Notes from my visit to an online-only garden brand. They want a cordless tracked pool cleaner for private pools: it drives itself over the floor, scrubs and sucks up dirt, and should also climb the walls to the waterline. Their present supplier's returns are mostly water inside, flat batteries and worn tracks. They plan 30,000 a year.

What they asked for:
- Two hours' cleaning on one charge, at a rated draw of 52 W. Charging is from the 25.2 V, 2 A two-pin charger they already stock.
- IP68 at 2.5 m depth, in chlorinated water and full sun.
- At least 3.5 litres of debris, and sand of 0.2 mm held back. The owner empties it from above, without tools.
- Off and three cleaning programmes, chosen on the machine by hand.
- No larger than 550 x 470 x 270 mm, because of the parcel tariff, and no more than 11 kg dry.
- Owners pull it out one-handed while it is still full of water. Allow 160 N on whatever they hold, and let the water run out as it hangs.
- It must sink level, and fingers must not reach anything that spins in the pump.
- Owners should be able to change a worn track at home with a screwdriver.
- It travels by parcel post, so it has to survive a 0.8 m drop in its carton.

They will sell at about 500 euros, which leaves us 140 euros for parts and assembly. They would rather lose a feature than go over.

On our side, we are plastics moulders who also assemble small appliances. Our moulds can have straight slides but no unscrewing cores, and final assembly is by hand with power screwdrivers.

The designer's answer:

**What the water asks for**

At 2.5 m the water presses with 1000 × 9.81 × 2.5 = 24.5 kPa. On a lid of 196 × 150 mm that is 720 N, so anything dry needs a stiff, well supported cover. The other hard case is weight in water. Whatever the robot weighs beyond its displacement, the tracks must carry up a wall.

The charger settles the battery. 25.2 V is six lithium cells in series, and two in parallel give 21.6 V × 5.2 Ah = 112 Wh. At 52 W that lasts 2.2 hours.

**One dry box, three shafts out**

I need a motor for each track, so that it steers by speed difference, and one for the pump. I could seal each gearmotor in its own pod. Each has six cores with its encoder, so two pods mean two more sealed connectors in a product whose returns are leaks. I put all three motors, battery and main board in one box between the tracks. The gearmotors lie back to back, with their faces 216 mm apart. They are 85 mm long, which leaves 46 mm between them for a pillar under the cover. With the box's walls, the pillar and ribs must carry the 720 N; the cover's stress and sag aren't worked out yet.

The box and cover are moulded in flame-retardant PC-ABS because of the lithium pack. A 3 mm silicone cord in a 2.3 mm groove is squeezed 23 %, under twelve screws. Each shaft leaves through two lip seals in a flange with an O-ring. Three M12 sockets in the cover take the charger, visor and mode-switch leads.

The three flanges share one shape. For the gearmotors it is glass-filled polypropylene. The pump motor may shed 15 W, and 3 mm of that plastic behind a 37 mm motor face is about 9 K/W, or 140 K. In stainless steel the same wall is under 0.2 K/W. So only the pump's flange is steel, moulded from powder, and the cost aim keeps the other two in plastic.

**Tracks and brush from the same motor**

The drive wheel has 50 teeth at 9 mm pitch, 450 mm of track per turn. A 65 rpm gearmotor straight on the wheel would run at 0.49 m/s with only 1 N m. I gear it down 15 to 39 teeth, module 1.5. On the pack's 21.6 V the 24 V motor turns the wheel at 22.5 rpm, so the robot does 0.17 m/s with 2.4 N m rated at each wheel, a pull of 2.4 / 0.0716 = 34 N a track.

A separate brush motor would mean a fourth motor and a fourth pair of seals, and 140 euros does not stretch to that. The wheel's hub gear drives the brush through an intermediate gear instead, so brush and wheel turn the same way. The brush turns 2.6 times as fast, and its fin tips move at 0.29 m/s against the track's 0.17, so they scrub. I estimate 0.3 N m at the brush, or 0.8 N m at the wheel, which leaves two thirds of the rated torque for driving, about 23 N a track.

The price is the jam case. At 5 N m peak the hub gear's teeth carry 5 / 0.02925 = 171 N. The intermediate gear's pin takes that from both meshes, up to about 340 N in the worse direction of turning. Ribs on the track frame therefore tie its boss to the axle, the brush bearing and the nearest screw.

Tracks are polyurethane loops of 120 teeth with a V rib that runs in grooves in both wheels. I leave out a tensioner: the loop is moulded 5 mm short between its ends and stretches on, with an estimated 36 N a run. Wheels and gears are moulded acetal. The wheels turn on bushes over fixed 10 mm stainless axles. The side cover props both axles at their outer ends. Its tail forks onto the idler's axle, a rib catches on the frame, and one M4 screw under the hub cap holds it. That is also how the owner reaches the track.

**From floor slot to outlet**

Water enters a 160 × 25 mm slot in the tub's floor, lifts a silicone flap and leaves its dirt in a basket lined with 180 micron mesh. The basket averages 212 × 132 mm inside and is 147 mm deep. Less the inlet chimney, that is 4.0 litres. The basket lifts out under a lid that opens 100 degrees.

The basket stands over the inlet's collar with a gap of almost 0.6 mm, through which 0.2 mm sand could slip past the mesh. A soft silicone lip round the collar closes that way. Glue doesn't hold on silicone, so the lip's foot has ten barbed pegs that are pushed through the tub's floor. The lip is 9.8 mm high and stands in a height of 9 mm under the basket. A rib of the lid lets the basket float up by only 0.4 mm, so the lip stays bent down by at least 0.4 mm. I estimate 1 N for that, less than the empty basket weighs. The lip leans toward the collar, where the pressure is higher, so the water presses it against the basket.

A 60 mm axial impeller sits directly on the pump shaft and blows upward through a grille. A centrifugal pump would need a volute and a turn in the flow; the axial one stands in a plain duct with 1 mm at the tips. My aim is 150 l/min. At 2,500 rpm the motor gives 0.12 N m, or 31 W at the shaft. Bars round the duct's mouth and the grille should keep fingers out.

The pump draws on the whole hull, so every gap in the shell steals suction from the floor slot. The shell laps the tub's rim, and a foam ring seals duct to deck.

**Lifting, draining, sinking level**

The carrying handle is part of the upper shell, at the rear. The shell is moulded over a blue liner that forms the hand slot and keeps the handle's roots hollow. The robot hangs nose down, so two of the four drain flaps sit at the front of the floor. Tub, shell, side covers, lid and deck are ASA for the sun.

I carry 9.5 kg as the specified mass. My piece-by-piece estimate is 8.3 kg with 7.9 litres displaced, which leaves 4 N in water. Two foam floats sit high on the flanks, and a steel bar of 177 × 15 × 30 mm, 0.63 kg, lies low behind the battery. By estimate they put the centre of mass 4.5 mm below the centre of buoyancy. That is little, but it should right the robot.

**Controls and leads**

The mode slider carries a magnet over Hall switches potted in a pod, so no shaft or button pierces anything dry. It has four places, 11 mm apart. The charging socket is on the left flank under a screw cap. Our moulds cannot unscrew a core, so the cap is moulded with a plain bore and its M24 × 1.5 thread is tapped. No lead crosses a moving joint.

**Putting it together**

The sealed unit is built and closed first, so it can be leak tested alone. It drops into the tub after the brush. The track frames screw on from outside and centre on the motor flanges; then the box is screwed down. Pinions, brush gears, wheels, clips, tracks and side covers follow, then shell, visor, basket, lid and deck. The deck holds the lid's hinge pins down. A battery change means taking off the shell and opening the box, so it is a job for the returns centre.

**Against the brief**

- Size: met by the robot, about 490 × 419 × 239 mm of 550 × 470 × 270. A parcel tariff counts the carton, though, so padding for the drop must be found within 30, 25 and 15 mm a side.
- Mass: met, at 9.5 kg specified against 11.
- Two hours at 52 W: to be tested. The pack allows 56 W on average. With pump and both drives drawing all that their supplies are laid out for (2.3 + 2 × 1.2 A) it would last 1.1 hours, so the pump's speed must be set to keep the whole robot at 52 W.
- Charger: met for voltage and current, with six cells in series and a 5 A socket. The fit of their plug, and how full the pack gets behind the charging diode, are to be tested.
- Flat batteries: the Hall switches draw on the pack even when off. How long it lasts in store isn't worked out yet.
- IP68 at 2.5 m: to be tested, each box before assembly. Sand at the lip seals is the long-term risk.
- Chlorine and sun: to be tested.
- Debris: met, 4.0 litres against 3.5; 0.2 mm sand: to be tested. The 180 micron mesh stops it, and the lip round the inlet's collar, 9.8 mm high in at most 9.4 mm, leaves no gap beside it. But the basket's cover has 0.3 mm of play on its catches, and needs a seal or tighter catches. How well the basket seats on the lip is to be tested too. Emptying from above without tools: met.
- Off and three programmes: the slider has the four places. The programmes themselves are software, still to be tested.
- 160 N lift and draining: to be tested, above all at the handle's roots.
- Sinks level: to be tested, with the added foam in place. With 4.5 mm of height, 1 mm between the centres fore and aft tilts it 13 degrees, so that offset must be calculated first.
- Fingers: the grille's slots are 5.4 mm wide, but with the basket out a child's finger fits between the duct's bars, about 11 mm apart. Closer bars or a lid switch must come first, then to be tested with a probe.
- Track change: one screw a side once the hub cap is prised off. Stretching the loop on by hand is to be tested.
- Carton drop: to be tested. Battery and steel bar are held in ribbed seats under a screwed clamp for this.
- Walls and waterline: not met on these figures, still to be tested, and my main doubt. At 150 l/min the jet pushes with only about 2 N (2.5 kg/s × 0.83 m/s). Friction from that does not carry 4 N, so suction under the floor must do the rest. At 9.5 kg the shortfall would be far larger. Shortening the steel bar sheds weight without losing displacement, but costs stability. So before release more foam must go in instead, high up and balanced front to rear, until the weighed robot only just sinks and the jet can hold it on the wall. Whether the hull has room for that much, and how much sand in the basket the jet can hold as well, must still be checked. The model does not yet have this extra foam.
- Cost: not costed. The geared brush, the plastic drive flanges and the missing tensioner serve it. Parts and assembly must be added up before release; above 140 euros, a feature goes.

One more weak spot is the gear pin's boss. I estimate 41 MPa there in a jam, with the meshes opening by up to 0.5 mm. ASA yields at about 45 MPa, so the board must limit the motor's current or the boss must grow. It needs a stall test.

design.py (build123d, millimetres) builds the pieces and their assembly, and ends with product, the parts list, where each made piece names the folder of its shop programs. Its other words: bodies: what moves as one, the first standing still; joins: how the copies of a body hold; joints: a tree, each at 0 in the pose drawn; after: joints that move first; holds_by: the pair that keeps a setting, or hand, or load; stops: copies that meet at the end of a range; couples: gears, screws, belts and cables; rolls: how it runs on the floor; springs: their two ends; cables: drawn only; order: each copy with the way it comes from, and how far; show: about six seconds of the product at work; comes_out: pulls right out; along: threaded on before the wire is fixed; bends: pressed aside as the other moves; yearly: how many are made in a year; spec: the ratings, loads, sizes and flows of such a product; drives: what moves each axis. Part 1 of 4:

FILE: design.py
"""Cordless tracked pool cleaner. x runs across (the robot's left is +x), y toward the rear, z up; the origin is on the floor under the drive axle."""
import functools
import math

from build123d import *


WALL, TUB_WALL, DRAFT, SHUT_OFF = 2.5, 3.0, 1.0, 3.0
BIG_SCREW, BIG_PILOT, BIG_CLEAR, BIG_BOSS = 3.5, 2.8, 4.0, 7.5
SMALL_SCREW, SMALL_PILOT, SMALL_CLEAR, SMALL_BOSS = 2.9, 2.3, 3.4, 6.0
FAR = 600

# Tracks
TRACK_PITCH, TRACK_TEETH, WHEEL_TEETH, IDLER_TEETH, TEETH_A_TREAD = 9, 120, 50, 29, 3
TRACK_X, TRACK_WIDTH, BELT_OUT, BELT_IN, TREAD_HIGH, TOOTH_HIGH, TREAD_START = 184, 43, 2, 2, 2.5, 4, 3
GUIDE_ROOT, GUIDE_TIP, GUIDE_PLAY = 3.5, 2, 0.4  # half widths of the V rib that keeps the track on its wheels
WHEEL_R, IDLER_R = (teeth * TRACK_PITCH / math.tau for teeth in (WHEEL_TEETH, IDLER_TEETH))
TRACK_SHORT = 5  # the loop is moulded this much short between its ends, 0.9 %, and stretches on with about 36 N a run
WHEELBASE = 360
for _ in range(6):  # the idler stands where the whole number of teeth lies taut
    TRACK_FALL = 2 * math.atan((WHEEL_R - IDLER_R) / WHEELBASE)
    WHEELBASE = (TRACK_TEETH * TRACK_PITCH - WHEEL_R * (math.pi + TRACK_FALL) - IDLER_R * (math.pi - TRACK_FALL)) / 2
WHEEL_AT, IDLER_AT = (0, WHEEL_R + BELT_OUT + TREAD_HIGH), (WHEELBASE, IDLER_R + BELT_OUT + TREAD_HIGH)

# Side drives; their heights run outward from the track frame's outer face
FRAME_X, FRAME_EDGE, RAIL_HIGH, BEAD_R, BEAD_HIGH = 162, 6.4, 26, 41.5, 5  # the plate ends inside the tips of the track's teeth
AXLE_D, AXLE_END, AXLE_HEAD_D, AXLE_HEAD, AXLE_BOSS = 10, 38.5, 12, 1.5, 10
CLIP_D, CLIP_THICK, WASHER_THICK, AXLE_TAP, AXLE_TAP_DEEP = 8, 1, 2, 4, 9  # groove for DIN 6799 8
NECK_D, NECK, BUTTON_END = 6, (37.5, 40.7), 42.7  # the end of an idler's axle, which holds the tail of the side cover
BUSH_D, BUSH_LONG, BUSH_FLANGE, HUB = 14, 9, 1.2, (11.5, 31.5)
WHEEL_RIM, WEB = (3, 39), (18, 21)
WASHER_AT = HUB[1] + BUSH_FLANGE + 0.3
CLIP_AT = WASHER_AT + WASHER_THICK
MODULE, HUB_TEETH, SMALL_TEETH, SHIFT, BACKLASH, GEAR_FACE = 1.5, 39, 15, 0.3, 0.3, (4.5, 16.5)
GEAR_CENTRES, SMALL_CENTRES, MOTOR_ANGLE = MODULE * (HUB_TEETH + SMALL_TEETH) / 2, 23.35, 40
BEARING_BORE, BEARING_D, BEARING_WIDE, BEARING_AT = 15, 24, 5, -2  # 6802
COLLAR_D, COLLAR_END, STUB_D, STUB_LONG, HEX_FLATS, SEAT_RIBS = 27.4, -46.5, 6, 25, 12, 12
STUB_HEAD = WEB[0] - 2.6
STUB_FOOT, STUB_BOSS_D, AXLE_BOSS_D, BRUSH_COLLAR_D = STUB_HEAD - STUB_LONG - 1.5, 11, 18, BEARING_D + 1
BRACE_THICK, BRACE_LOW = 2.2, -7.5  # ribs round the gear pin; the low one passes the tub's wall
FRAME_SCREWS, FRAME_SEAT, FRAME_RIBS = ((12, 128), (40, 40), (105, 105), (280, 28), (272, 78)), 6.5, (85, 150, 205, 295)
COVER_RIB, COVER_RIB_Z, COVER_RIB_FOOT, COVER_CATCH, COVER_CATCH_Y, COVER_SLIDE = (80, 312), 55, 30, 32.5, (170, 184), 8
COVER_FOOT, COVER_TOP, DISH_R, DISH_FLOOR, SPOKE_FROM, HUB_CAP_D = 44, 47.5, 61.5, 43.5, 27, 34
CAP_LEG_R, CAP_LEG_HALF, CAP_CATCH = 12.8, 2.5, 6.5

# Brush
BRUSH_AT, BRUSH_R, FIN_ROOT_R, FINS, FIN_PARTS, FIN_SLIT, BRUSH_X = (-36, 47.5), 47.8, 35, 24, 7, 1.5, (4, 143)  # each fin sweeps 0.3 under the treads, and so presses on the floor
FIN_TURN = 180 / FINS  # at rest the roller stands on two fins
DISC_HOLES, DISC_HOLE_D, DISC_HOLE_R, DISC_HOLE_TURN = 5, 9, 18, 218
DISC_THICK, DISC_HUB = 2.8, 9  # the hub stands inside the core
FIN_THICK = (1.6, 1.1)  # at the root and at the tip
SHAFT_CHAMFER = 0.8
CORE_X, CORE_R, DISC_R, SHAFT_D, SHAFT_LONG, SUPPORT_SCREWS = (2, 143.5), 31.4, 34.5, 8, 332, ((-9, 30), (9, 30))

# Tub: rows are (z, half width, front, rear, front corner, rear corner, front bow, rear bow)
TUB_ROWS = ((14, 152, -20, 335, 14, 42, 1100, 1200), (154.5, 159.6, -62, 357, 54, 52, 1100, 1200))
TUB_FLOOR, TUB_TOP, TUNNEL_AT, TUNNEL_R, TUB_STEP, TUB_BACK = TUB_ROWS[0][0], TUB_ROWS[1][0], (-35, 48), 52, 92, 319
TUB_LEAN = math.degrees(math.atan((TUB_ROWS[1][1] - TUB_ROWS[0][1]) / (TUB_TOP - TUB_FLOOR)))
FLUTE_PITCH, FLUTE_FROM, STEP_ROUND, TAIL_AT, TAIL_R, TAIL_GROOVES = 9, 154, 6, (323, 51), 37, 29
TAIL_SCREWS, TAIL_SCREW_Z, TAIL_SEAT = (-130, 0, 130), 19.5, 316.4
TUB_POSTS = tuple((s * x, y) for x, y in ((76, -25), (123, 133), (127, 290), (80, 332)) for s in (-1, 1))
POST_TOP, SPRUE_AT = 141, (0, 152)
INLET_Y, INLET_LONG, INLET_WIDE, INLET_TOP = 205, 160, 25, 38
RING_HIGH = 9.8  # the soft lip round the inlet's collar, 0.8 higher than its room under the basket
RING_PEGS = (*((x, INLET_Y + way * 24.5) for x in (-66, -22, 22, 66) for way in (-1, 1)), (-92, INLET_Y), (92, INLET_Y))
STRIP_Y, STRIP_LONG, STRIP_FOOT, STRIP_PEGS, PEG_D = 240, 260, 3, tuple((x, 245) for x in range(-120, 121, 48)), 4
DRAINS, DRAIN_PEGS = ((-110, 27), (110, 27), (-62, 262), (62, 262)), ((-30, 0), (0, 0), (30, 0))  # the front pair lies lowest when the robot hangs by its handle
FLOAT_AT, FLOAT_SIZE = (88, 105), (35, 68, 88)

# Upper body
SKIN_ROWS = ((145, 166, -71, 414, 55, 92, 900, 700), (185, 155, -47.5, 401.5, 62, 88, 900, 700), (225, 133.5, -12, 378.5, 68, 78, 900, 700))
SKIRT_FOOT, FOOT_BAND, STEP_Z, STEP_FROM, SILL, RIM_Z, RIM_FALL = 152, 155.5, 177, 180, 187, 218, 1.6
LEDGE_INSET = 4.3  # of the ledge that lies on the tub's rim
SKIRT_REAR = ((FOOT_BAND, 164.3, 360.8, 55), (STEP_Z, 156, 353.4, 54), (212, 138, 348, 52))  # (z, half width, rear, corner)
HANDLE_FROM, HANDLE_RIM = 335, (137, 384, 76)
STEP_FLAT, HANDLE_RIBS, LINER_WALL = 107.5, range(-104, 105, 26), 2.2
ROOT_FROM, ROOT_TO, ROOT_CLEAR, ROOT_WALL = (315, 188), 345, 1.3, 2  # the boxes on the liner's ends
VISOR_BACK, VISOR_SET, VISOR_BEVEL, PANEL_SUNK, TRIM_HIGH, TRIM_ENDS = (66, 83), 1.2, 2, 0.4, 6.5, (46, 122)
TRIM_FOOT = WALL + TRIM_HIGH + 0.05
DASHES, DASH_CENTRE, DASH_R, DASH_FROM, DASH_PITCH, DASH_TURN, DASH_WIDE = 7, (76, 50), 66, 27, 8.8, 7.5, 6.4
SENSOR_X, SENSOR_Z, WINDOW_D = 61, 201.5, 18
SENSOR_AT, SENSOR_D, SENSOR_LONG = (-20, 200.8), 12, 11  # the transducer looks level through its leaning window
BAR_HALF, BAR_FOOT, BAR_TOP, BAR_SCREWS, LIGHT_BOARD_AT, LIGHT_BOARD = 81, 211, 215.6, ((-62, 15.5), (62, 15.5)), (0, 1.5, 213.2), (140, 13, 1.0)
BAR_EAR, LEAD_PITCH, LEAD_D, SENSOR_LEAD_D, LIGHT_LEAD_Y = 1.6, 1.5, 3.5, 2, 3.5
LIGHT_LEADS = {-40: (4, SENSOR_LEAD_D), 0: (7, LEAD_D), 40: (4, SENSOR_LEAD_D)}  # x: cores and diameter
POCKET_GAP, POT_UNDER, POT_OVER, POT_FLOOR, LEAD_WELL = 0.4, 0.8, 4.2, 1.4, 4.6  # resin beside, under and over a board's underside
PORT_AT, PORT_X, SOCKET_D, CAP_D, CAP_LONG, CAP_FLUTES, CAP_THREAD, CAP_PITCH = (104, 170), 165.5, 16, 31, 16, 12, 24, 1.5
PORT_BLEND = ((0, 17), (9, 18.5), (15, 23), (20, 31))  # (lean, radius) of the arch round the cap
CAP_BORE, CAP_TAP, CAP_DEEP, CAP_SEAL, SOCKET_FLAT, SOCKET_THREAD = CAP_THREAD - CAP_PITCH, 9.5, 12.7, 3, 7.2, 7
TRAY_HALF, TRAY_BACK, TRAY_WEBS, BAY_HALF, BAY_FROM, BAY_TO = 131, 163, (133, 160), 117.5, 172, 322
PLUG_WINDOWS = ((63, 104, 84, 122), (-104, -63, 56, 122))  # for the fingers at the plugs of the dry box

# Deck, lid, latch and slider
CROWN_PLAN, CROWN_EDGE, CROWN_BAND, CROWN_RISE = (135.5, -13, 346, 64, 50, 900, 1200), 2.55, 49, 12
CROWN_ROWS = ((-25, 222, 3), (60, 227.2, 2.5), (150, 227.4, 2.5), (250, 223.8, 4), (355, 214.5, 3))  # (y, ridge, fall to the side)
SEAM_Y, SEAM_GAP, TONGUE_HALF, TONGUE_END, TONGUE_R, LID_OPEN = 141, 1.1, 92, 154, 32, 100
HINGE_AT, HINGE_X, HINGE_HALF, HINGE_D, NECK_R, NECK_DEEP, NECK_LEG, NECK_STOP = (130, 221.3), 77, 2, 5, 23, 10.5, 13, 6  # swan necks under the deck
SADDLE_THICK, LATCH_PIN_D = 3.4, 4
PIN_END = HINGE_HALF + SADDLE_THICK
# The hump, from its skirt in the crown to its flat top: (depth under the top, half width, front, rear, front corner, rear corner)
HUMP_ROWS = ((14, 97, 20, 172, 52, 42), (11, 92, 26.5, 166, 47, 38), (8.5, 89, 30, 161, 44, 35), (6, 85.5, 36, 155, 37, 30), (3.5, 80, 44, 149, 27, 23), (1.2, 73, 54, 143, 16, 14), (0, 68, 62, 139, 8, 8))
ROOF_Y, ROOF_Z, ROOF_FALL, HUMP_BOWS, HUMP_WALL, HUMP_BLEND = 63, 235.6, 3, (1500, 2500), 2.7, 12
GRILLE_Y, GRILLE_HALF, GRILLE_LONG, BARS, BAR_PITCH, BAR_WIDE, BAR_HIGH, PLENUM_FLOOR = 101, 66, 72, 11, 12.4, 7, 3, 216
DECK_SCREWS, GRILLE_HOOK_X = tuple((x, y) for x in (-55, 55) for y in (76, 126)), 4 * BAR_PITCH
LATCH_AT, LATCH_FRONT, LATCH_HALF, LATCH_OPEN, KEEPER_Z, KEEPER_BACK = (331, 210.7), 323.5, 29, 11.4, 193, 332
HOOK_X, NOTCH_BACK = (9, 19), 341.3
LATCH_SCREWS, RETAINER_TOP, SPRING_Y, SPRING_Z, SPRING_D, SPRING_WIRE = ((-39.5, 322), (39.5, 322)), 208.6, 318, (202.5, 212), 6, 0.6
SLIDER_Y, SLIDER_FLOOR, SLIDER_KNOB, MODE_STEP, MODES = 47, 228.4, (26, 15, 6), 11, 4
SLIDER_TRAVEL = MODE_STEP * (MODES - 1)
SLIDER_OFF = -SLIDER_TRAVEL / 2
CARRIER_TOP, CARRIER_THICK, MAGNET_X, DETENT_WIRE, DETENT_HALF, DETENT_Y, DETENT_NOSE = SLIDER_FLOOR - 2.6, 3.2, 10.5, 0.6, 15, 7, 3
SWITCH_BOARD_AT, SWITCH_BOARD, POD_SCREWS, SWITCH_LEAD = (0, SLIDER_Y, SLIDER_FLOOR - 14), (66, 14, 1.0), ((-41, SLIDER_Y), (41, SLIDER_Y)), -22
POD_FOOT = SWITCH_BOARD_AT[2] - POT_UNDER - POT_FLOOR

BOX_HALF, BOX_Y, BOX_FLOOR, BOX_TOP, BOX_WALL, BOX_LIP, LIP_THICK, BOX_CHIN = 98, (-4, 146), 30, 140, 3, 11, 4.5, ((-4, 101), (24, 66))
BOX_FEET, PILLAR_AT = ((-62, 40), (62, 40), (-80, 130), (80, 130)), (0, 39.5)
LID_SCREWS = (*((x, y) for x in (-56, 0, 56) for y in (BOX_Y[0] - 6.5, BOX_Y[1] + 6.5)), *((x, y) for x in (-BOX_HALF - 6.5, BOX_HALF + 6.5) for y in (1, 71, 141)))
CORD_D, GROOVE_WIDE, GROOVE_DEEP = 3, 3.9, 2.3
PORT_BORE, PORT_RING, PORT_DEEP, PORT_SCREW_R, PORT_EARS, PORT_TURN, MOTOR_FACE_X = 43.7, 51, 10, 30, (-90, 0, 90), 35, 108
MOTOR_D, MOTOR_SCREW_R, MOTOR_SCREWS, SEAL_D, SEAL_WIDE, SEAL_AT, DRIVE_SHAFT, CROSS_PIN_AT = 37, 15.5, (60, 180, 300), 16, 5, 5.5, 33, 24
PUMP_FACE, PUMP_SHAFT, IMPELLER_D, BLADES, BLADE_HIGH, BLADE_TWIST, BLADE_ARC = 153, 41, 60, 3, 14, 88, 16
GEARMOTOR_LONG, PUMP_LONG, IMPELLER_FOOT, SHAFT_FLAT, NOTCH_HALF = 85, 62, 180, 3, 22
DUCT_FOOT, DUCT_TOP, DUCT_SCREW_R, DUCT_EARS, GUARD_PITCH, FOAM_THICK = 174, 211.5, 43, (30, 150, 270), 20, 3
# M12 sockets (IEC 61076-2-101) in the box cover: (x, y, poles)
BOX_SOCKETS = {"Charge": (79, 104, 4), "Visor": (-79, 74, 8), "Switch": (-79, 104, 5)}
M12_TAIL, M12_FLANGE, M12_NOSE, M12_PLUG, M12_RING = 11, 3, 13, (4, 46), (15, 2)
COVER_FACE = BOX_TOP + BOX_WALL
COVER_SEAT = COVER_FACE + 1.55
BATTERY_Y, BATTERY_Z, BATTERY_SIZE, BATTERY_BOARD, CLAMP_Z = 84, 35, (113, 70, 38), (64, 44, 3), 77  # the pack in its sleeve, and its protection board on top
CLAMP_SCREWS, WELL_PLAY, PROBE_AT = tuple((x, y) for x in (-68.5, 68.5) for y in (62, 106)), 0.25, (-83, 94)
WEIGHT_Y, WEIGHT_SIZE, CLAMP_RIBS = 129.2, (177, 15, 30), (37, 46)  # a plain steel bar, which lies dry behind the battery
BOARD_Y, BOARD_Z, MAIN_BOARD, BOARD_SCREWS = 96, 94, (172, 84, 1.6), tuple((x, y) for x in (-79, 79) for y in (-35, 35))
# Plugs on the main board: (x, y, poles, pitch)
PLUGS = {"Battery": (-36, 32, 3, 3.96), "Left motor": (27, -35, 6, 2.5), "Right motor": (-27, -35, 6, 2.5), "Pump": (36, 32, 4, 3.96),
         "Charge": (72, 8, 2, 3.96), "Visor": (-72, -22, 7, 2.5), "Switch": (-72, 8, 5, 2.5), "Leak": (-74, 20, 2, 2.5)}

BASKET_HALF, BASKET_Y, BASKET_FOOT, BASKET_TOP, BASKET_TAPER, CHIMNEY_TOP, MESH = 112, (170, 314), 26, 176, 2.5, 50, 0.3
BASKET_MID, BASKET_CATCH, CATCH_X, CATCH_HALF, GRIP_X, GRIP_HIGH = sum(BASKET_Y) / 2, 158, 113.4, 7, 50, 31
FLAP_PEGS = tuple((x, INLET_Y - 12) for x in (-66, -22, 22, 66))


def slope(angle):
    return math.tan(math.radians(angle))


def polar(r, angle, about=(0, 0)):
    return about[0] + r * math.cos(math.radians(angle)), about[1] + r * math.sin(math.radians(angle))


def bearing_to(a, b):
    return math.degrees(math.atan2(b[1] - a[1], b[0] - a[0]))


def meshed(turn, teeth, at, other_at):
    """The angle of a small gear whose gap takes the tooth of the gear it meshes with."""
    way = bearing_to(at, other_at)
    return way + 180 + 180 / SMALL_TEETH - (turn - way) * teeth / SMALL_TEETH


MOTOR_AT = polar(GEAR_CENTRES, MOTOR_ANGLE, WHEEL_AT)
BRUSH_REACH = math.dist(WHEEL_AT, BRUSH_AT)
STUB_AT = polar(GEAR_CENTRES, bearing_to(WHEEL_AT, BRUSH_AT) + math.degrees(math.acos((GEAR_CENTRES**2 + BRUSH_REACH**2 - SMALL_CENTRES**2) / (2 * GEAR_CENTRES * BRUSH_REACH))), WHEEL_AT)
WHEEL_TURN, IDLER_TURN = -90, -90 - math.degrees(WHEELBASE / IDLER_R)
PINION_TURN, STUB_TURN = (meshed(WHEEL_TURN, HUB_TEETH, WHEEL_AT, at) for at in (MOTOR_AT, STUB_AT))
BRUSH_TURN = meshed(STUB_TURN, SMALL_TEETH, STUB_AT, BRUSH_AT)


# ---------------------------------------------------------------- features

def ring(points, z=0):
    """A closed outline through (x, y) or (x, y, corner radius)."""
    corners, edges = [], []
    for before, here, after in zip([points[-1], *points[:-1]], points, [*points[1:], points[0]]):
        at = Vector(*here[:2], z)
        if len(here) < 3 or not here[2]:
            corners.append((at, at))
            continue
        a, b = ((Vector(*p[:2], z) - at).normalized() for p in (before, after))
        half = math.radians(a.get_angle(b)) / 2
        start, end = (at + way * (here[2] / math.tan(half)) for way in (a, b))
        corners.append((start, end, at + (a + b).normalized() * (here[2] / math.sin(half) - here[2])))
    for here, after in zip(corners, [*corners[1:], corners[0]]):
        if len(here) == 3:
            edges.append(Edge.make_three_point_arc(here[0], here[2], here[1]))
        edges.append(Edge.make_line(here[1], after[0]))
    return Wire(edges)


def oblong(x0, x1, y0, y1, z=0, r=0, inset=0):
    r = r and max(r - inset, 0.2)
    return ring([(x0 + inset, y0 + inset, r), (x1 - inset, y0 + inset, r), (x1 - inset, y1 - inset, r), (x0 + inset, y1 - inset, r)], z)


def ruled(*wires):
    """A straight loft through like outlines, whose flats stay planes and whose concentric corners stay cones."""
    faces = [Face(wires[0]), Face(wires[-1])]
    for low, high in zip(wires, wires[1:]):
        for a, b in zip(low.edges(), high.edges()):
            parallel = (a % 0).cross(b % 0).length < 1e-9 and (a % 1).cross(b % 1).length < 1e-9
            if parallel and a.geom_type == GeomType.LINE:
                faces.append(Face(Wire.make_polygon([a @ 0, a @ 1, b @ 1, b @ 0])))
            elif parallel and a.geom_type == GeomType.CIRCLE and (b.arc_center - a.arc_center).cross(a.normal()).length < 1e-7:
                faces.append(Face.revolve(Edge.make_line(a @ 0, b @ 0), math.degrees(a.length / a.radius), Axis(a.arc_center, (a @ 0 - a.arc_center).cross(a % 0))))
            else:
                faces.append(Face.make_surface_from_curves(a, b))
    return Solid(Shell(faces))


def prism(wire, way):
    return Solid.extrude(Face(wire), Vector(way))


def pad(x0, x1, y0, y1, root, tip, r=0, draft=DRAFT):
    """A block with these sizes at its root, drafted toward its tip."""
    (x0, x1), (y0, y1) = sorted((x0, x1)), sorted((y0, y1))
    if not draft:
        return prism(oblong(x0, x1, y0, y1, root, r), (0, 0, tip - root))
    return ruled(oblong(x0, x1, y0, y1, root, r), oblong(x0, x1, y0, y1, tip, r, abs(tip - root) * slope(draft)))


def block(x0=-FAR, x1=FAR, y0=-FAR, y1=FAR, z0=-FAR, z1=FAR, r=0):
    return pad(x0, x1, y0, y1, z0, z1, r, 0)


def post(x, y, root, tip, d, draft=0.6):
    """A boss or cored hole of diameter d at its root, drafted toward its tip."""
    at, long = Plane((x, y, root), x_dir=(1, 0, 0), z_dir=(0, 0, tip - root)), abs(tip - root)
    return Solid.make_cone(d / 2, d / 2 - long * slope(draft), long, at) if draft else Solid.make_cylinder(d / 2, long, at)


def hole(x, y, mouth, end, d):
    return post(x, y, mouth, end, d, 0)


def turned(*points):
    """A solid of revolution about Z through (r, z) or (r, z, corner radius)."""
    return Solid.revolve(Plane.XZ * Face(ring(points)), 360, Axis.Z)


def across(points, x0=-FAR, x1=FAR):
    """A side profile (y, z) drawn across from x0 to x1."""
    return Plane.YZ * prism(ring(points, x0), (0, 0, x1 - x0))


def lengthwise(points, y0=-FAR, y1=FAR):
    """A front profile (x, z) drawn from y0 to y1."""
    return Plane.XZ * prism(ring(points, -y0), (0, 0, y0 - y1))


def both(*shapes):
    return [*shapes, *(shape.mirror(Plane.YZ) for shape in shapes)]


def around(shape, count, start=0):
    return [Rot(0, 0, start + k * 360 / count) * shape for k in range(count)]


def cut(*shapes):
    add(list(shapes), mode=Mode.SUBTRACT)


def keep(shape):
    add(shape, mode=Mode.INTERSECT)


def side(s, at, turn=0, out=0):
    """The place of a round piece on an axis across the robot, on side s, its own Z pointing outward."""
    return Location(Plane((s * (FRAME_X + out), *at), x_dir=(0, *polar(1, turn)), z_dir=(s, 0, 0)))


def plan(z, half, front, rear, r0, r1, bow0, bow1, inset=0):
    """The body seen from above: bowed ends, round corners and straight flanks."""
    half, ends = half - inset, []
    for y, r, bow, way in ((front + inset, r0 - inset, bow0 - inset, 1), (rear - inset, r1 - inset, bow1 - inset, -1)):
        a = math.asin((half - r) / (bow - r))
        centre = y + way * (bow - (bow - r) * math.cos(a))
        tip, mid, flank = ((half - r + r * math.sin(t), centre - way * r * math.cos(t)) for t in (a, (a + math.pi / 2) / 2, math.pi / 2))
        at = [Vector(way * s * x, v, z) for s, (x, v) in ((-1, flank), (-1, mid), (-1, tip), (1, (0, y)), (1, tip), (1, mid), (1, flank))]
        ends.append(([Edge.make_three_point_arc(*at[k:k + 3]) for k in (0, 2, 4)], at[0], at[-1]))
    (nose, a, b), (tail, c, d) = ends
    return Wire([*nose, Edge.make_line(b, c), *tail, Edge.make_line(d, a)])


def row_at(rows, z):
    """The sizes at height z, on the line or parabola through the rows."""
    share = [math.prod((z - other[0]) / (row[0] - other[0]) for other in rows if other is not row) for row in rows]
    return [sum(k * row[i] for k, row in zip(share, rows)) for i in range(len(rows[0]))]


def rim_z(y):
    return RIM_Z - y * slope(RIM_FALL)


def under_rim(drop=0):
    return across([(-FAR, -FAR), (FAR, -FAR), (FAR, rim_z(FAR) - drop), (-FAR, rim_z(-FAR) - drop)])


# ---------------------------------------------------------------- tracks, wheels and gears

def track_ends(short):
    return (short / 2, WHEEL_AT[1]), (WHEELBASE - short / 2, IDLER_AT[1])


def teardrop(inset, z=0, short=0):
    """The run of the track, inset from its pitch line."""
    top, (wheel, idler) = 90 - math.degrees(TRACK_FALL), track_ends(short)
    rear = [Vector(*polar(IDLER_R - inset, a, idler), z) for a in (-90, 0, top)]
    front = [Vector(*polar(WHEEL_R - inset, a, wheel), z) for a in (top, 180, 270)]
    return Wire([Edge.make_line(front[2], rear[0]), Edge.make_three_point_arc(*rear), Edge.make_line(rear[2], front[0]), Edge.make_three_point_arc(*front)])


def on_track(run):
    """The place on the pitch line this far from under the drive wheel, X pointing outward."""
    rear, top, (wheel, idler), free = IDLER_R * (math.pi - TRACK_FALL), 90 - math.degrees(TRACK_FALL), track_ends(TRACK_SHORT), 1 - TRACK_SHORT / WHEELBASE
    if run < WHEELBASE:
        return Location((wheel[0] + run * free, wheel[1] - WHEEL_R), -90)
    if run < WHEELBASE + rear:
        turn = math.degrees((run - WHEELBASE) / IDLER_R) - 90
        return Location(polar(IDLER_R, turn, idler), turn)
    if run < 2 * WHEELBASE + rear:
        return Location(polar((run - WHEELBASE - rear) * free, top + 90, polar(IDLER_R, top, idler)), top)
    turn = top + math.degrees((run - 2 * WHEELBASE - rear) / WHEEL_R)
    return Location(polar(WHEEL_R, turn, wheel), turn)


def make_track():
    half, crest, tip = TRACK_WIDTH / 2, BELT_OUT + TREAD_HIGH, -BELT_IN - TOOTH_HIGH
    tooth = Face(ring([(-1, -2.1), (tip, -1.1), (tip, 1.1), (-1, 2.1)]))
    tread = Rot(0, 90, 0) * ruled(oblong(-half + 0.3, half - 0.3, -4.2, 4.2, BELT_OUT - 0.6), oblong(-half + 4, half - 4, -2.2, 2.2, crest))
    flanks = ((BELT_IN - 0.5, -GUIDE_ROOT - 0.2), (-tip - 0.3, -GUIDE_TIP), (-tip - 0.3, GUIDE_TIP), (BELT_IN - 0.5, GUIDE_ROOT + 0.2))
    guide = ruled(*(teardrop(0, z, TRACK_SHORT) for _, z in flanks[::3])) - ruled(*(teardrop(inset, z, TRACK_SHORT) for inset, z in flanks))
    with BuildPart() as p:
        with BuildSketch():
            add(Face(teardrop(-BELT_OUT, 0, TRACK_SHORT), [teardrop(BELT_IN, 0, TRACK_SHORT)]))
            add([on_track(k * TRACK_PITCH) * tooth for k in range(TRACK_TEETH)])
        extrude(amount=half, both=True)
        add(guide)
        add([on_track(TREAD_START + k * TRACK_PITCH) * tread for k in range(0, TRACK_TEETH, TEETH_A_TREAD)])
    return p.part


def gear_outline(teeth, shift, z, thin=0):
    """Involute teeth of 20 degrees, the first on X."""
    pitch, angle = MODULE * teeth / 2, math.radians(20)
    base, root, tip = pitch * math.cos(angle), pitch - MODULE * (1.25 - shift) - thin, pitch + MODULE * (1 + shift) - thin - 0.08
    involute = lambda r: math.tan(math.acos(base / r)) - math.acos(base / r)
    wide = (MODULE * (math.pi / 2 + 2 * shift * math.tan(angle)) - BACKLASH / 2) / (2 * pitch) + involute(pitch)
    flank = [(r, math.degrees(wide - involute(max(r, base)) - thin / base)) for r in (root, base, *(base + (tip - base) * k for k in (0.2, 0.55, 1)))]
    edges = []
    for k in range(teeth):
        at = lambda r, a: Vector(*polar(r, k * 360 / teeth + a), z)
        up, down = [at(r, -a) for r, a in flank], [at(r, a) for r, a in flank[::-1]]
        edges += [Edge.make_line(*up[:2]), Edge.make_spline(up[1:]), Edge.make_line(up[-1], down[0]), Edge.make_spline(down[:-1]), Edge.make_line(*down[-2:]),
                  Edge.make_line(down[-1], at(root, 360 / teeth - flank[0][1]))]
    return Wire(edges)


def gear(teeth, shift, root, tip):
    return ruled(gear_outline(teeth, shift, root), gear_outline(teeth, shift, tip, abs(tip - root) * slope(0.6)))


def sprocket_outline(teeth, z, thin=0):
    """A rim with a groove for each tooth of the track, the first on X."""
    r, edges = teeth * TRACK_PITCH / math.tau - BELT_IN - 0.02 - thin, []
    floor, mouth, foot = r - TOOTH_HIGH - 0.4, math.degrees((2.4 + thin) / r), math.degrees((1.6 + thin) / r)
    for k in range(teeth):
        at = [Vector(*polar(radius, k * 360 / teeth + a), z) for radius, a in ((r, -mouth), (floor, -foot), (floor, foot), (r, mouth), (r, 180 / teeth), (r, 360 / teeth - mouth))]
        edges += [*(Edge.make_line(*at[i:i + 2]) for i in range(3)), Edge.make_three_point_arc(*at[3:])]
    return Wire(edges)


def guide_groove(teeth):
    """The V groove round a rim, for the rib of the track, and the room outside it."""
    r, at = teeth * TRACK_PITCH / math.tau - BELT_IN, TRACK_X - FRAME_X
    half = [(r - TOOTH_HIGH - 0.6, GUIDE_TIP + GUIDE_PLAY - 0.35), (r + 0.5, GUIDE_ROOT + GUIDE_PLAY + 0.2), (2 * WHEEL_R, GUIDE_ROOT + GUIDE_PLAY + 0.2)]
    return turned(*((x, at - z) for x, z in half), *((x, at + z) for x, z in half[::-1]))


def sprocket(teeth, window_r):
    """Toothed and grooved rim, windowed web and a hub for two bushes."""
    mid = TRACK_X - FRAME_X
    thin, bore = (mid - WHEEL_RIM[0]) * slope(0.55), 2 * (teeth * TRACK_PITCH / math.tau - BELT_IN - TOOTH_HIGH - 2.4)
    window = Face(ring([(*polar(window_r[0], -17), 2), (window_r[0], 0), (*polar(window_r[0], 17), 2), (*polar(window_r[1], 19), 2), (window_r[1], 0, 20), (*polar(window_r[1], -19), 2)]))
    with BuildPart() as p:
        add(ruled(*(sprocket_outline(teeth, z, t) for z, t in ((WHEEL_RIM[0], thin), (mid, 0), (WHEEL_RIM[1], thin)))))
        cut(guide_groove(teeth), *(post(0, 0, end, web, bore) for end, web in zip(WHEEL_RIM, WEB)))
        add([post(0, 0, web, end, BUSH_D + 6) for end, web in zip(HUB, WEB)])
        add(around(pad(BUSH_D / 2 + 2, bore / 2 + 0.6, -1, 1, WEB[1], HUB[1] - 2), 5, 36))
        extrude(around(Pos(0, 0, WEB[0]) * window, 5), amount=WEB[1] - WEB[0], dir=(0, 0, 1), mode=Mode.SUBTRACT)
        cut(turned((0, HUB[0]), (BUSH_D / 2 + 0.4, HUB[0]), (BUSH_D / 2, HUB[0] + 0.4), (BUSH_D / 2 - 0.09, sum(HUB) / 2), (BUSH_D / 2, HUB[1] - 0.4), (BUSH_D / 2 + 0.4, HUB[1]), (0, HUB[1])))
        cut(*(pad(-BUSH_D / 2 - 1.1, BUSH_D / 2 + 1.1, -1.1, 1.1, end, sum(HUB) / 2, draft=0.55) for end in HUB))  # keyways of the bushes
    return p.part


def make_drive_wheel():
    rim, teeth = sprocket(WHEEL_TEETH, (46, 58)), gear(HUB_TEETH, -SHIFT, WEB[0], GEAR_FACE[0] - 0.5)
    with BuildPart() as p:
        add(teeth)
        cut(post(0, 0, GEAR_FACE[0] - 0.5, WEB[0], 49))
        add(rim)
    return p.part


def make_idler():
    return sprocket(IDLER_TEETH, (17, 27))


def make_wheel_bush():
    bore, r = AXLE_D / 2 + 0.15, BUSH_D / 2 + 0.04
    with BuildPart() as p:
        revolve(Plane.XZ * Face(ring([(bore + 0.3, BUSH_FLANGE), (9, BUSH_FLANGE), (9, 0), (r, 0), (r - 0.08, 0.5 - BUSH_LONG), (r - 0.5, -BUSH_LONG), (bore + 0.4, -BUSH_LONG), (bore + 0.09, 0.3 - BUSH_LONG), (bore, BUSH_FLANGE - 0.3)])), Axis.Z)
        add(around(pad(r - 1, r + 0.8, -0.95, 0.95, 0, 2 - BUSH_LONG, draft=0.55), 2))
    return p.part


def axle_shank():
    """The outline of an axle from its head to the groove of its clip; it is knurled where it sits in the frame."""
    r, seat, groove = AXLE_D / 2, -WALL, CLIP_AT + CLIP_THICK + 0.05
    return [(0, seat - AXLE_HEAD), (AXLE_HEAD_D / 2, seat - AXLE_HEAD), (AXLE_HEAD_D / 2, seat), (r, seat), (r, CLIP_AT), (CLIP_D / 2, CLIP_AT), (CLIP_D / 2, groove), (r, groove)]


def make_axle():
    r = AXLE_D / 2
    with BuildPart() as p:
        revolve(Plane.XZ * Face(ring([*axle_shank(), (r, AXLE_END - 0.5), (r - 0.5, AXLE_END), (0, AXLE_END)])), Axis.Z)
        cut(hole(0, 0, AXLE_END, AXLE_END - AXLE_TAP_DEEP, AXLE_TAP), turned((0, AXLE_END), (1.65, AXLE_END), (1.65, AXLE_END - 12), (0, AXLE_END - 13)))
    return p.part


def make_idler_axle():
    r, (low, high) = AXLE_D / 2, NECK
    with BuildPart() as p:
        revolve(Plane.XZ * Face(ring([*axle_shank(), (r, low), (NECK_D / 2, low), (NECK_D / 2, high), (r, high), (r, BUTTON_END - 0.5), (r - 0.5, BUTTON_END), (0, BUTTON_END)])), Axis.Z)
    return p.part


def small_gear():
    """Fifteen teeth, with a guard ring toward the wheel's web."""
    return gear(SMALL_TEETH, SHIFT, *GEAR_FACE).fuse(post(0, 0, GEAR_FACE[1], WEB[0] - 0.7, 19))


def shank(end):
    """The ribbed journal in the ball bearing, and the shank behind it."""
    r, seat = BEARING_BORE / 2, BEARING_AT + BEARING_WIDE
    plain = turned((0, GEAR_FACE[0]), (8.9, GEAR_FACE[0]), (8.85, seat), (r + 0.05, seat), (r, BEARING_AT), (r - 0.3, BEARING_AT - 0.8), (r - 0.3 - (BEARING_AT - end) * slope(0.55), end), (0, end))
    return plain.cut(*around(pad(r - 0.2, r + 1, -0.8, 0.8, seat, BEARING_AT - 1, draft=-0.6), SEAT_RIBS))


def make_pinion():
    face = MOTOR_FACE_X - FRAME_X
    end, shaft_end = face + 17, face + DRIVE_SHAFT + 0.3
    with BuildPart() as p:
        add([small_gear(), shank(end)])
        cut(post(0, 0, end, shaft_end, SHAFT_D + 0.9), post(0, 0, WEB[0], shaft_end + 2, 10.5, 2), post(0, 0, WEB[0], GEAR_FACE[0] + 2.5, 13.6, 2))
        cut(pad(-9, 9, -1.85, 1.85, end, face + CROSS_PIN_AT + 2.5, draft=0.55))
        cut(across([(-6, end), (-1.6, end + 4.9), (1.6, end + 4.9), (6, end)], -9, 9))  # pointed prongs turn the slot onto the cross pin
    return p.part


def hexagon(flats, root, tip):
    at = lambda z, less: ring([polar((flats / 2 - less) / math.cos(math.pi / 6), k * 60) for k in range(6)], z)
    return ruled(at(root, 0), at(tip, abs(tip - root) * slope(0.55)))


def make_brush_gear():
    shoulder, end, shaft_end = CORE_X[1] + DISC_THICK + 0.2 - FRAME_X, CORE_X[1] - DISC_HUB - FRAME_X, SHAFT_LONG / 2 + 0.4 - FRAME_X
    with BuildPart() as p:
        add([small_gear(), shank(shoulder), hexagon(HEX_FLATS, shoulder, end)])
        cut(post(0, 0, end, shaft_end, SHAFT_D + 0.8, 0.55), post(0, 0, WEB[0], GEAR_FACE[0] + 2.5, 13.6, 2))
        cut(turned((5.5, end), (8, end), (8, end + 4)), post(0, 0, end, end + 1.2, SHAFT_D + 1.4, 20))  # lead-ins of hexagon and bore
    return p.part


def make_intermediate_gear():
    with BuildPart() as p:
        add(small_gear())
        cut(post(0, 0, WEB[0], GEAR_FACE[0] + 2.5, 15.4, 2) - post(0, 0, GEAR_FACE[0] + 2.5, STUB_HEAD - 0.2, 11, 2))
        cut(post(0, 0, GEAR_FACE[0], WEB[0], STUB_D + 0.4, 0.55))
    return p.part


def gear_pin_profile():
    r = STUB_D / 2
    return [(0, -STUB_LONG), (r - 0.5, -STUB_LONG), (r, 1 - STUB_LONG), (r, 0), (5, 0), (5, 1.5), (4.5, 2), (0, 2)]


def make_gear_pin():
    """Knurled where it sits in the frame."""
    with BuildPart() as p:
        revolve(Plane.XZ * Face(ring(gear_pin_profile())), Axis.Z)
    return p.part


def tub_x(z):
    return row_at(TUB_ROWS, z)[1]


def catch_window():
    """The way of the mould up to the barb that catches the side cover. The barb only steadies the cover's middle; its back leans, so that a hand's pull lets it go."""
    (y0, y1), z, top = COVER_CATCH_Y, COVER_RIB_Z, COVER_CATCH + 1
    lean = (top + WALL) * slope(SHUT_OFF)
    back = Plane.YZ * prism(ring([(z - 9, -WALL), (z + 4, -WALL), (z + 4, COVER_CATCH - 0.7), (z + 2, COVER_CATCH - 0.7), (z, COVER_CATCH - 0.7 + 2 * slope(30)), (z - 9, COVER_CATCH - 0.7 + 2 * slope(30))], y0 - 5), (0, 0, y1 - y0 + 10))
    return ruled(oblong(y0 - 0.3 - lean, y1 + 0.3 + lean, z - 2 - lean, z + 1 + lean, -WALL), oblong(y0 - 0.3, y1 + 0.3, z - 2, z + 1, top)) & back


def stub_braces():
    """Ribs on the frame's inner face: a triangle round the gear pin's boss, the axle's head and the brush's collar, two spokes in it, and a tie to the nearest screw"""
    inner, cup = -WALL, FRAME_SCREWS[1]
    stub, axle, brush = (STUB_AT, STUB_BOSS_D), (WHEEL_AT, AXLE_BOSS_D), (BRUSH_AT, BRUSH_COLLAR_D)

    def rib(a, b, tip=STUB_FOOT):
        return Location(a, bearing_to(a, b)) * pad(0, math.dist(a, b), -BRACE_THICK / 2, BRACE_THICK / 2, inner, tip, draft=0.6)

    def midway(a, b):
        return (a[0] + b[0]) / 2, (a[1] + b[1]) / 2

    sides = [[polar((d - WALL) / 2, bearing_to(a[0], b[0]) - 90, at) for at, d in (a, b)] for a, b in ((stub, axle), (axle, brush), (brush, stub))]
    arch = post(*WHEEL_AT, inner, STUB_FOOT, AXLE_BOSS_D) - post(*WHEEL_AT, inner, STUB_FOOT, AXLE_BOSS_D - 2 * WALL, -0.6)
    arch &= Location(WHEEL_AT, bearing_to(WHEEL_AT, midway(STUB_AT, BRUSH_AT))) * pad(-3, AXLE_BOSS_D, -AXLE_BOSS_D, AXLE_BOSS_D, inner, STUB_FOOT, draft=0.6)  # open toward the tub
    return [arch, *(rib(*side) for side in sides), rib(STUB_AT, BRUSH_AT), rib(STUB_AT, midway(*sides[1])), rib(STUB_AT, polar(BIG_BOSS / 2 + 1, bearing_to(cup, STUB_AT), cup), BRACE_LOW)]


def make_left_frame():
    inner, seat, clear = -WALL, BEARING_AT + BEARING_WIDE, BELT_IN + TOOTH_HIGH + 0.8
    lean, (y0, y1), face, tip = RAIL_HIGH * slope(0.6), COVER_CATCH_Y, COVER_RIB_Z + 1, COVER_CATCH + 3.2
    rails = ruled(teardrop(clear), teardrop(clear + lean, RAIL_HIGH)) - ruled(teardrop(clear + 2.3), teardrop(clear + 2.3 - lean, RAIL_HIGH))
    leg = Plane.YZ * Face(ring([(face - 1, 0), (face + 4.8, 0), (face + 2.2, tip), (face + 0.2, tip), (face - 1, COVER_CATCH + 1)], y0))
    lips = post(TAIL_AT[0] + 9, TAIL_AT[1], inner, inner - 3, 2 * TAIL_R - 7.4) - post(TAIL_AT[0] + 9, TAIL_AT[1], inner - 3, inner, 2 * TAIL_R - 11)
    bead = Pos(*BRUSH_AT) * turned((BEAD_R, inner), (BEAD_R + 0.4, inner - BEAD_HIGH, 0.6), (BEAD_R + 2, inner - BEAD_HIGH, 0.6), (BEAD_R + 2.4, inner))
    with BuildPart() as p:
        add(rails)
        cut(post(*WHEEL_AT, -1, RAIL_HIGH + 1, 2 * WHEEL_R + 30, -1), post(*IDLER_AT, -1, RAIL_HIGH + 1, 2 * IDLER_R + 20, -1))
        extrude(Face(teardrop(FRAME_EDGE)), amount=WALL, dir=(0, 0, -1))
        add([pad(y - 1, y + 1, 12.5, WHEEL_AT[1] + WHEEL_R - clear - 0.4 - y * math.tan(TRACK_FALL), 0, 12, draft=0.6) for y in FRAME_RIBS])
        add([post(*at, 0, AXLE_BOSS, AXLE_BOSS_D) for at in (WHEEL_AT, IDLER_AT)] + [post(*STUB_AT, 0, GEAR_FACE[0] - 0.3, 12), post(*STUB_AT, inner, STUB_FOOT, STUB_BOSS_D)])
        add([Pos(*at) * rib for at in (WHEEL_AT, IDLER_AT) for rib in around(pad(7, 22, -1, 1, 0, AXLE_BOSS - 1.5), 6)])
        # inner face: the gear pin's braces, the bead round the brush's end, ribs against the pull of the track, and lips in the tail cover's end
        add(stub_braces())
        add(bead & ruled(teardrop(FRAME_EDGE + 0.4, inner), teardrop(FRAME_EDGE + 1.4, inner - BEAD_HIGH - 1)) & pad(-200, -AXLE_HEAD_D, -50, 200, inner, inner - BEAD_HIGH - 1))
        add([pad(264, IDLER_AT[0] - 7.5, z - 1.1, z + 1.1, inner, inner - 4.2) for z in (36, 46, 56, 66)])
        add(lips & block(x0=TAIL_AT[0]) - block(x0=IDLER_AT[0] - 7))
        # bearing seats; the collar behind the pinion's is a pilot on the flange of the motor
        add([post(*MOTOR_AT, inner, COLLAR_END, COLLAR_D), post(*BRUSH_AT, inner, STUB_FOOT, BRUSH_COLLAR_D)])
        for at in (MOTOR_AT, BRUSH_AT):
            add([post(*at, 0, seat, BEARING_D + 5), post(*at, inner, BEARING_AT - WALL, BEARING_D + 5)])
            cut(Pos(*at) * turned((0, 4), (BEARING_D / 2 + 0.4, 4), (BEARING_D / 2 + 0.4, seat), (BEARING_D / 2 - 0.04, seat - 0.4), (BEARING_D / 2 - 0.04, BEARING_AT), (10.4, BEARING_AT),
                                  (10.82, COLLAR_END + 1.5), (11.8, COLLAR_END), (0, COLLAR_END)))
            cut(*(Pos(*at) * flute for flute in around(pad(10, BEARING_D / 2 + 0.25, -1.3, 1.3, seat, BEARING_AT, draft=0.55), SEAT_RIBS)))  # leaves ribs that grip the bearing
        # cups over the tub's bosses, and the rests and the catch of the side cover
        add([post(*at, 0, FRAME_SEAT + WALL, BIG_BOSS + 5.7) for at in FRAME_SCREWS])
        cut(*(post(*at, inner, FRAME_SEAT, BIG_BOSS + 1.2).fuse(hole(*at, FRAME_SEAT, FRAME_SEAT + WALL, BIG_CLEAR)) for at in FRAME_SCREWS))
        add([pad(y - 1.2, y + 1.2, COVER_RIB_Z - 12, COVER_RIB_Z + 12, 0, COVER_RIB_FOOT, draft=0.6) for y in FRAME_RIBS])
        add([pad(y - 0.85, y + 0.85, COVER_RIB_Z - 7, COVER_RIB_Z - 0.82, COVER_RIB_FOOT, COVER_RIB_FOOT + 2.5, draft=4) for y in FRAME_RIBS[1:3]])  # horns that keep the rib against the catch
        add(Solid.extrude(leg, (y1 - y0, 0, 0)) & pad(y0, y1, 0, 100, 0, tip, draft=0.6))
        cut(catch_window())
        cut(*(hole(*at, inner, AXLE_BOSS, AXLE_D - 0.1).fuse(post(*at, inner, inner + 0.5, AXLE_D + 0.5, 31)) for at in (WHEEL_AT, IDLER_AT)), hole(*STUB_AT, 6, STUB_HEAD - STUB_LONG, STUB_D - 0.1))
    return p.part


def make_right_frame():
    left = make_left_frame()
    with BuildPart() as p:
        add(left)
        mirror(about=Plane.XY, mode=Mode.REPLACE)
    return p.part


def button_way(d, low, high):
    """A slot that opens to the rear of the idler's axle."""
    y, z = IDLER_AT
    return block(y, y + 80, z - d / 2, z + d / 2, low, high).fuse(hole(y, z, low, high, d))


def button_pocket():
    return button_way(AXLE_D + 0.6, NECK[1] - 0.25, COVER_FOOT - 0.2)


def rib_window():
    return block(COVER_CATCH_Y[0] - 2, COVER_CATCH_Y[1] + 2, -30, COVER_RIB_Z + 1, COVER_CATCH - 0.15, COVER_CATCH + 4)

def make_left_cover():
    """Its fork slides onto the neck of the idler's axle; then it swings in, catches on the frame, and is screwed to the front axle. It props both axles against the track's pull."""
    (y, z), centre, edge, ridge = IDLER_AT, Pos(*WHEEL_AT), 3.2, IDLER_R - 2
    dish = turned((0, AXLE_END), (0, DISH_FLOOR - WALL), (5.5, DISH_FLOOR - WALL), (5.6, DISH_FLOOR), (DISH_R - 3, DISH_FLOOR, 3), (DISH_R, COVER_TOP, 1), (DISH_R + 3, COVER_TOP, 1), (DISH_R + 4.6, COVER_FOOT + 0.5),
                  (DISH_R + 1.5, COVER_FOOT + 0.5), (DISH_R - 1.6, DISH_FLOOR - WALL), (8, DISH_FLOOR - WALL), (7.9, AXLE_END - 2), (AXLE_D / 2 + 0.4, AXLE_END - 2), (AXLE_D / 2 + 0.1, AXLE_END - 1.6), (AXLE_D / 2 + 0.1, AXLE_END))
    spoke = ruled(oblong(SPOKE_FROM, DISH_R + 2, -4.2, 4.2, DISH_FLOOR - 0.5, 3.5), oblong(SPOKE_FROM + 2, DISH_R + 1.5, -2.2, 2.2, COVER_TOP - 0.4, 1.8))
    with BuildPart() as p:
        add(ruled(*(teardrop(inset, z) for inset, z in ((edge, COVER_FOOT), (edge + 0.2, COVER_FOOT + 1.3), (edge + 1.6, COVER_FOOT + 2.3), (ridge, COVER_TOP - 0.2)))))
        cut(ruled(teardrop(edge + 5, COVER_FOOT), teardrop(ridge, COVER_FOOT + 0.9)), hole(*WHEEL_AT, 40, 50, 2 * DISH_R + 3.4))
        add(centre * dish)
        add([centre * shape for shape in around(spoke, 3, 180)])
        cut(*(centre * shape for shape in around(pad(SPOKE_FROM + 3, DISH_R - 3, -1.6, 1.6, DISH_FLOOR - WALL, COVER_TOP - 2.7, 1.2, 10), 3, 180)))
        add([pad(*COVER_RIB, COVER_RIB_Z - 0.9, COVER_RIB_Z + 0.9, COVER_FOOT + 1.2, COVER_RIB_FOOT, draft=0.6), pad(y - 8, y + COVER_SLIDE - AXLE_D / 2 - 0.3, z - 8, z + 8, COVER_FOOT + 1.2, NECK[0] + 0.25, 1)])
        cut(rib_window(), button_way(NECK_D + 0.2, NECK[0], COVER_FOOT - 1), button_pocket())
        add([centre * catch for catch in around(pad(CAP_LEG_R + 0.1, CAP_LEG_R + 2.1, -4, 4, DISH_FLOOR - WALL, DISH_FLOOR - CAP_CATCH), 2)])
        cut(hole(*WHEEL_AT, 30, 50, 4.5), *(centre * slot for slot in around(block(CAP_LEG_R - 2.3, CAP_LEG_R + 0.1, -CAP_LEG_HALF - 0.15, CAP_LEG_HALF + 0.15, DISH_FLOOR - WALL, 50), 2)))
    return p.part


def make_right_cover():
    left = make_left_cover()
    with BuildPart() as p:
        add(left)
        mirror(about=Plane.XY, mode=Mode.REPLACE)
    return p.part


def pry_notch():
    """Under the hub cap's lower edge"""
    return block(-2.5, 2.5, -HUB_CAP_D / 2 - 1, 3 - HUB_CAP_D / 2, 0, 0.7)


def make_hub_cap():
    r, top, x, z = HUB_CAP_D / 2, 2.7, CAP_LEG_R, -CAP_CATCH
    rings = [point for k in range(6, 0, -1) for point in ((2.2 * k + 0.4, top), (2.2 * k, top - 0.25), (2.2 * k - 0.4, top))]
    leg = lengthwise([(x - 1.3, 0), (x, 0), (x, z - 0.05), (x + 0.55, z - 0.05), (x + 0.55, z - 0.7), (x - 0.3, z - 2.8), (x - 1.1, z - 2.8)], -5, 5)
    with BuildPart() as p:
        revolve(Plane.XZ * Face(ring([(0, 1.3), (5, 1.3), (5.5, 0), (r, 0), (r - 0.1, 0.9), (r - 1.6, top), *rings, (0, top)])), Axis.Z)
        add(around(leg & pad(0, r, -CAP_LEG_HALF, CAP_LEG_HALF, 0, z - 3, draft=0.6), 2))
        cut(pry_notch())
    return p.part


# ---------------------------------------------------------------- brush; heights run outward from the middle of the robot

def core_r(z):
    return CORE_R + (z - CORE_X[0]) * slope(0.55)


def core_keys(play=0):
    a, b = CORE_X[0] + 2, CORE_X[1]
    key = ruled(*(oblong(core_r(z) - 1, core_r(z) + 0.9 + play, -half - play, half + play, z) for z, half in ((a, 1), (b, 2.3))))
    return around(key, 4)


def make_brush_core():
    a, b, wall = *CORE_X, 2.2
    with BuildPart() as p:
        revolve(Plane.XZ * Face(ring([(SHAFT_D / 2 + 0.21, a), (CORE_R, a, 1), (core_r(b), b), (core_r(b) - wall, b), (CORE_R - wall, a + wall), (6.6, a + wall), (6.4, a + 12), (SHAFT_D / 2 + 0.5, a + 12), (SHAFT_D / 2 + 0.1, a + 11)])), Axis.Z)
        add(core_keys())
        cut(*around(hole(19, 0, a, a + wall, 9), 4, 45))
    return p.part


def make_brush_disc():
    z, face, r = CORE_X[1], CORE_X[1] + DISC_THICK, core_r(CORE_X[1]) - 2.25
    with BuildPart() as p:
        revolve(Plane.XZ * Face(ring([(0, z - DISC_HUB), (8.8, z - DISC_HUB), (9, z), (r - 2.1, z), (r - 2, z - 4), (r - 0.3, z - 4), (r, z), (DISC_R, z), (DISC_R - 0.1, face, 1.5), (0, face)])), Axis.Z)
        cut(hexagon(HEX_FLATS + 0.15, face, z - DISC_HUB), post(0, 0, face, face - 3, HEX_FLATS + 3.4, 30))
        cut(*around(hole(DISC_HOLE_R, 0, z, face, DISC_HOLE_D), DISC_HOLES, DISC_HOLE_TURN - BRUSH_TURN))
    return p.part


def make_brush_sleeve():
    # these are TPE of 45 Shore A
    a, b = BRUSH_X
    part, (root, edge) = (b - a + FIN_SLIT) / FIN_PARTS, (thick / 2 for thick in FIN_THICK)
    tip = math.sqrt(BRUSH_R**2 - edge**2)
    comb = [(FIN_ROOT_R - 1.5, a), (tip, a, 1.5)]
    for k in range(1, FIN_PARTS):
        z = a + k * part
        comb += [(tip, z - FIN_SLIT), (FIN_ROOT_R + 3.5, z - FIN_SLIT), (FIN_ROOT_R + 3.5, z), (tip, z)]
    wedge = prism(ring([(FIN_ROOT_R - 2, -root), (BRUSH_R + 0.5, -edge), (BRUSH_R + 0.5, edge), (FIN_ROOT_R - 2, root)]), (0, 0, b + 1))
    fin = lengthwise([*comb, (tip, b, 6), (FIN_ROOT_R - 1.5, b)], -1, 1) & wedge
    with BuildPart() as p:
        add(turned((0, a), (FIN_ROOT_R - 0.7, a), (FIN_ROOT_R + 0.7, b), (0, b)))
        add(around(fin, FINS))
        cut(turned((0, a), (core_r(a) - 0.7, a), (core_r(b) - 0.7, b), (0, b)), *core_keys(0.1))
    return p.part


def make_brush_shaft():
    with BuildPart() as p:
        Cylinder(SHAFT_D / 2, SHAFT_LONG)
        chamfer(p.edges().filter_by(GeomType.CIRCLE), SHAFT_CHAMFER)
    return p.part


def make_brush_support():
    (y, z), foot, screw_y = BRUSH_AT, TUB_FLOOR - WALL, SUPPORT_SCREWS[0][1]
    with BuildPart() as p:
        with BuildSketch(Plane.YZ):
            Polygon((y + 4, z + 8), (y - 4, z - 8), (screw_y - 18, foot), (screw_y - 7, foot), (screw_y - 7, TUB_FLOOR), (16, TUB_FLOOR), (14.5, 32), align=None)
            with Locations(BRUSH_AT):
                Circle(DISC_R)
                Circle(SHAFT_D / 2 + 0.15, mode=Mode.SUBTRACT)
        extrude(amount=1.5, both=True)
        add(both(Plane.YZ * Pos(*BRUSH_AT) * turned((CORE_R + 0.5, 1.5), (DISC_R - 0.6, 1.5), (DISC_R - 0.7, BRUSH_X[0] - 0.4), (CORE_R + 0.6, BRUSH_X[0] - 0.4))))  # lips over the ends of the cores
        add(both(Plane.YZ * pad(screw_y - 8, screw_y + 8, foot, TUB_FLOOR, 0, 14, draft=0.55)))
        x = SUPPORT_SCREWS[1][0]
        cut(*both(prism(ring([(x - SMALL_CLEAR / 2, screw_y - 1.6, 1.5), (20, screw_y - 1.9), (20, screw_y + 1.9), (x - SMALL_CLEAR / 2, screw_y + 1.6, 1.5)]), (0, 0, 20))))
    return p.part


# ---------------------------------------------------------------- tub

def tub_body(inset=0, low=TUB_FLOOR - 2, high=TUB_TOP):
    return ruled(*(plan(*row_at(TUB_ROWS, z), inset) for z in (low, high)))


def tub_profile(inset=0):
    """The tub from the side: brush tunnel, floor, lower back and the step above it."""
    (y, z), r = TUNNEL_AT, TUNNEL_R + inset
    arc = [Vector(0, *polar(r, a, TUNNEL_AT)) for a in (90, 45, 3)]
    rest = [Vector(0, *at) for at in ((y + r + 2, TUB_FLOOR + inset), (TUB_BACK - 3 - inset, TUB_FLOOR + inset), (TUB_BACK - inset, TUB_STEP + inset), (400, TUB_STEP + inset), (400, 200), (-90, 200), (-90, z + r))]
    line = [arc[2], *rest, arc[0]]
    return Pos(-200, 0, 0) * prism(Wire([Edge.make_three_point_arc(*arc), *(Edge.make_line(a, b) for a, b in zip(line, line[1:]))]), (400, 0, 0))


def tub_recess(inset=0):
    """What lies ahead of the sunk panel in the tub's front."""
    window = lengthwise([(-141 - inset, 90), (141 + inset, 90), (127 + inset, 145 + inset, 18 + inset), (-127 - inset, 145 + inset, 18 + inset)], -90, -12)
    return window - ruled(*(plan(*row_at(TUB_ROWS, z), inset + deep) for z, deep in ((88, 8), (112, 2.5), (TUB_TOP, 2.5))))


def flutes():
    """Upright hollows round the rear of the tub, which run out toward the step."""
    top, low = (plan(*row_at(TUB_ROWS, z)).edges().filter_by(lambda e: e.center().Y > 100 and e.center().X > -1) for z in (SKIRT_FOOT - 1, TUB_STEP + STEP_ROUND + 1))
    cutters = []
    for upper, lower in zip(top, low):
        if upper.geom_type == GeomType.LINE:
            pairs = [[Vector(e.center().X, y, e.center().Z) for e in (upper, lower)] for y in range(FLUTE_FROM, int(lower.bounding_box().max.Y) - 2, FLUTE_PITCH)]
            outs = [Vector(1, 0, 0)] * len(pairs)
        else:
            count = round(upper.length / FLUTE_PITCH)
            pairs = [[e.position_at((k + 0.5) / count) for e in (upper, lower)] for k in range(count)]
            outs = [(a - upper.arc_center).normalized() for a, _ in pairs]
        for (a, b), out in zip(pairs, outs):
            a, b = a + out * 6.1, b + out * 7.15
            if a.X > -1:
                flute = Solid.make_cylinder(7, (b - a).length, Plane(a, x_dir=out - (b - a) * (out.dot(b - a) / (b - a).length ** 2), z_dir=b - a))
                cutters += both(flute) if a.X > 1 else [flute]
    return cutters


def tub_blank(inset=0, high=TUB_TOP):
    """Body and profile, with the lower edge of the step rounded."""
    blank = (tub_body(inset, high=high) & tub_profile(inset)).solid()
    edges = blank.edges().filter_by_position(Axis.Z, TUB_STEP + inset - 0.01, TUB_STEP + inset + 0.01).filter_by(lambda e: e.center().Y > TUB_BACK + 1)
    return blank.fillet(STEP_ROUND - inset, edges)


def tub_flange():
    """The shell's ledge lies on it and closes the hull, so that the pump draws through the inlet"""
    tab = block(tub_x(TUB_TOP) - 1, PORT_X - WALL - 0.2, PORT_AT[0] - 15.2, PORT_AT[0] + 15.2, TUB_TOP - 2, TUB_TOP)  # in the arch of the charging port
    return prism(foot_outline(TUB_TOP, WALL + 0.65), (0, 0, -2)).fuse(tab)


def collar_hole():
    return Plane.YZ * hole(*MOTOR_AT, tub_x(MOTOR_AT[1]) - TUB_WALL - 1.5, 200, COLLAR_D + 0.3)


def tub_back_holes():
    return [Plane.XZ * hole(x, TAIL_SCREW_Z, 11.5 - TAIL_SEAT, -400, BIG_PILOT - 0.1) for x in TAIL_SCREWS]
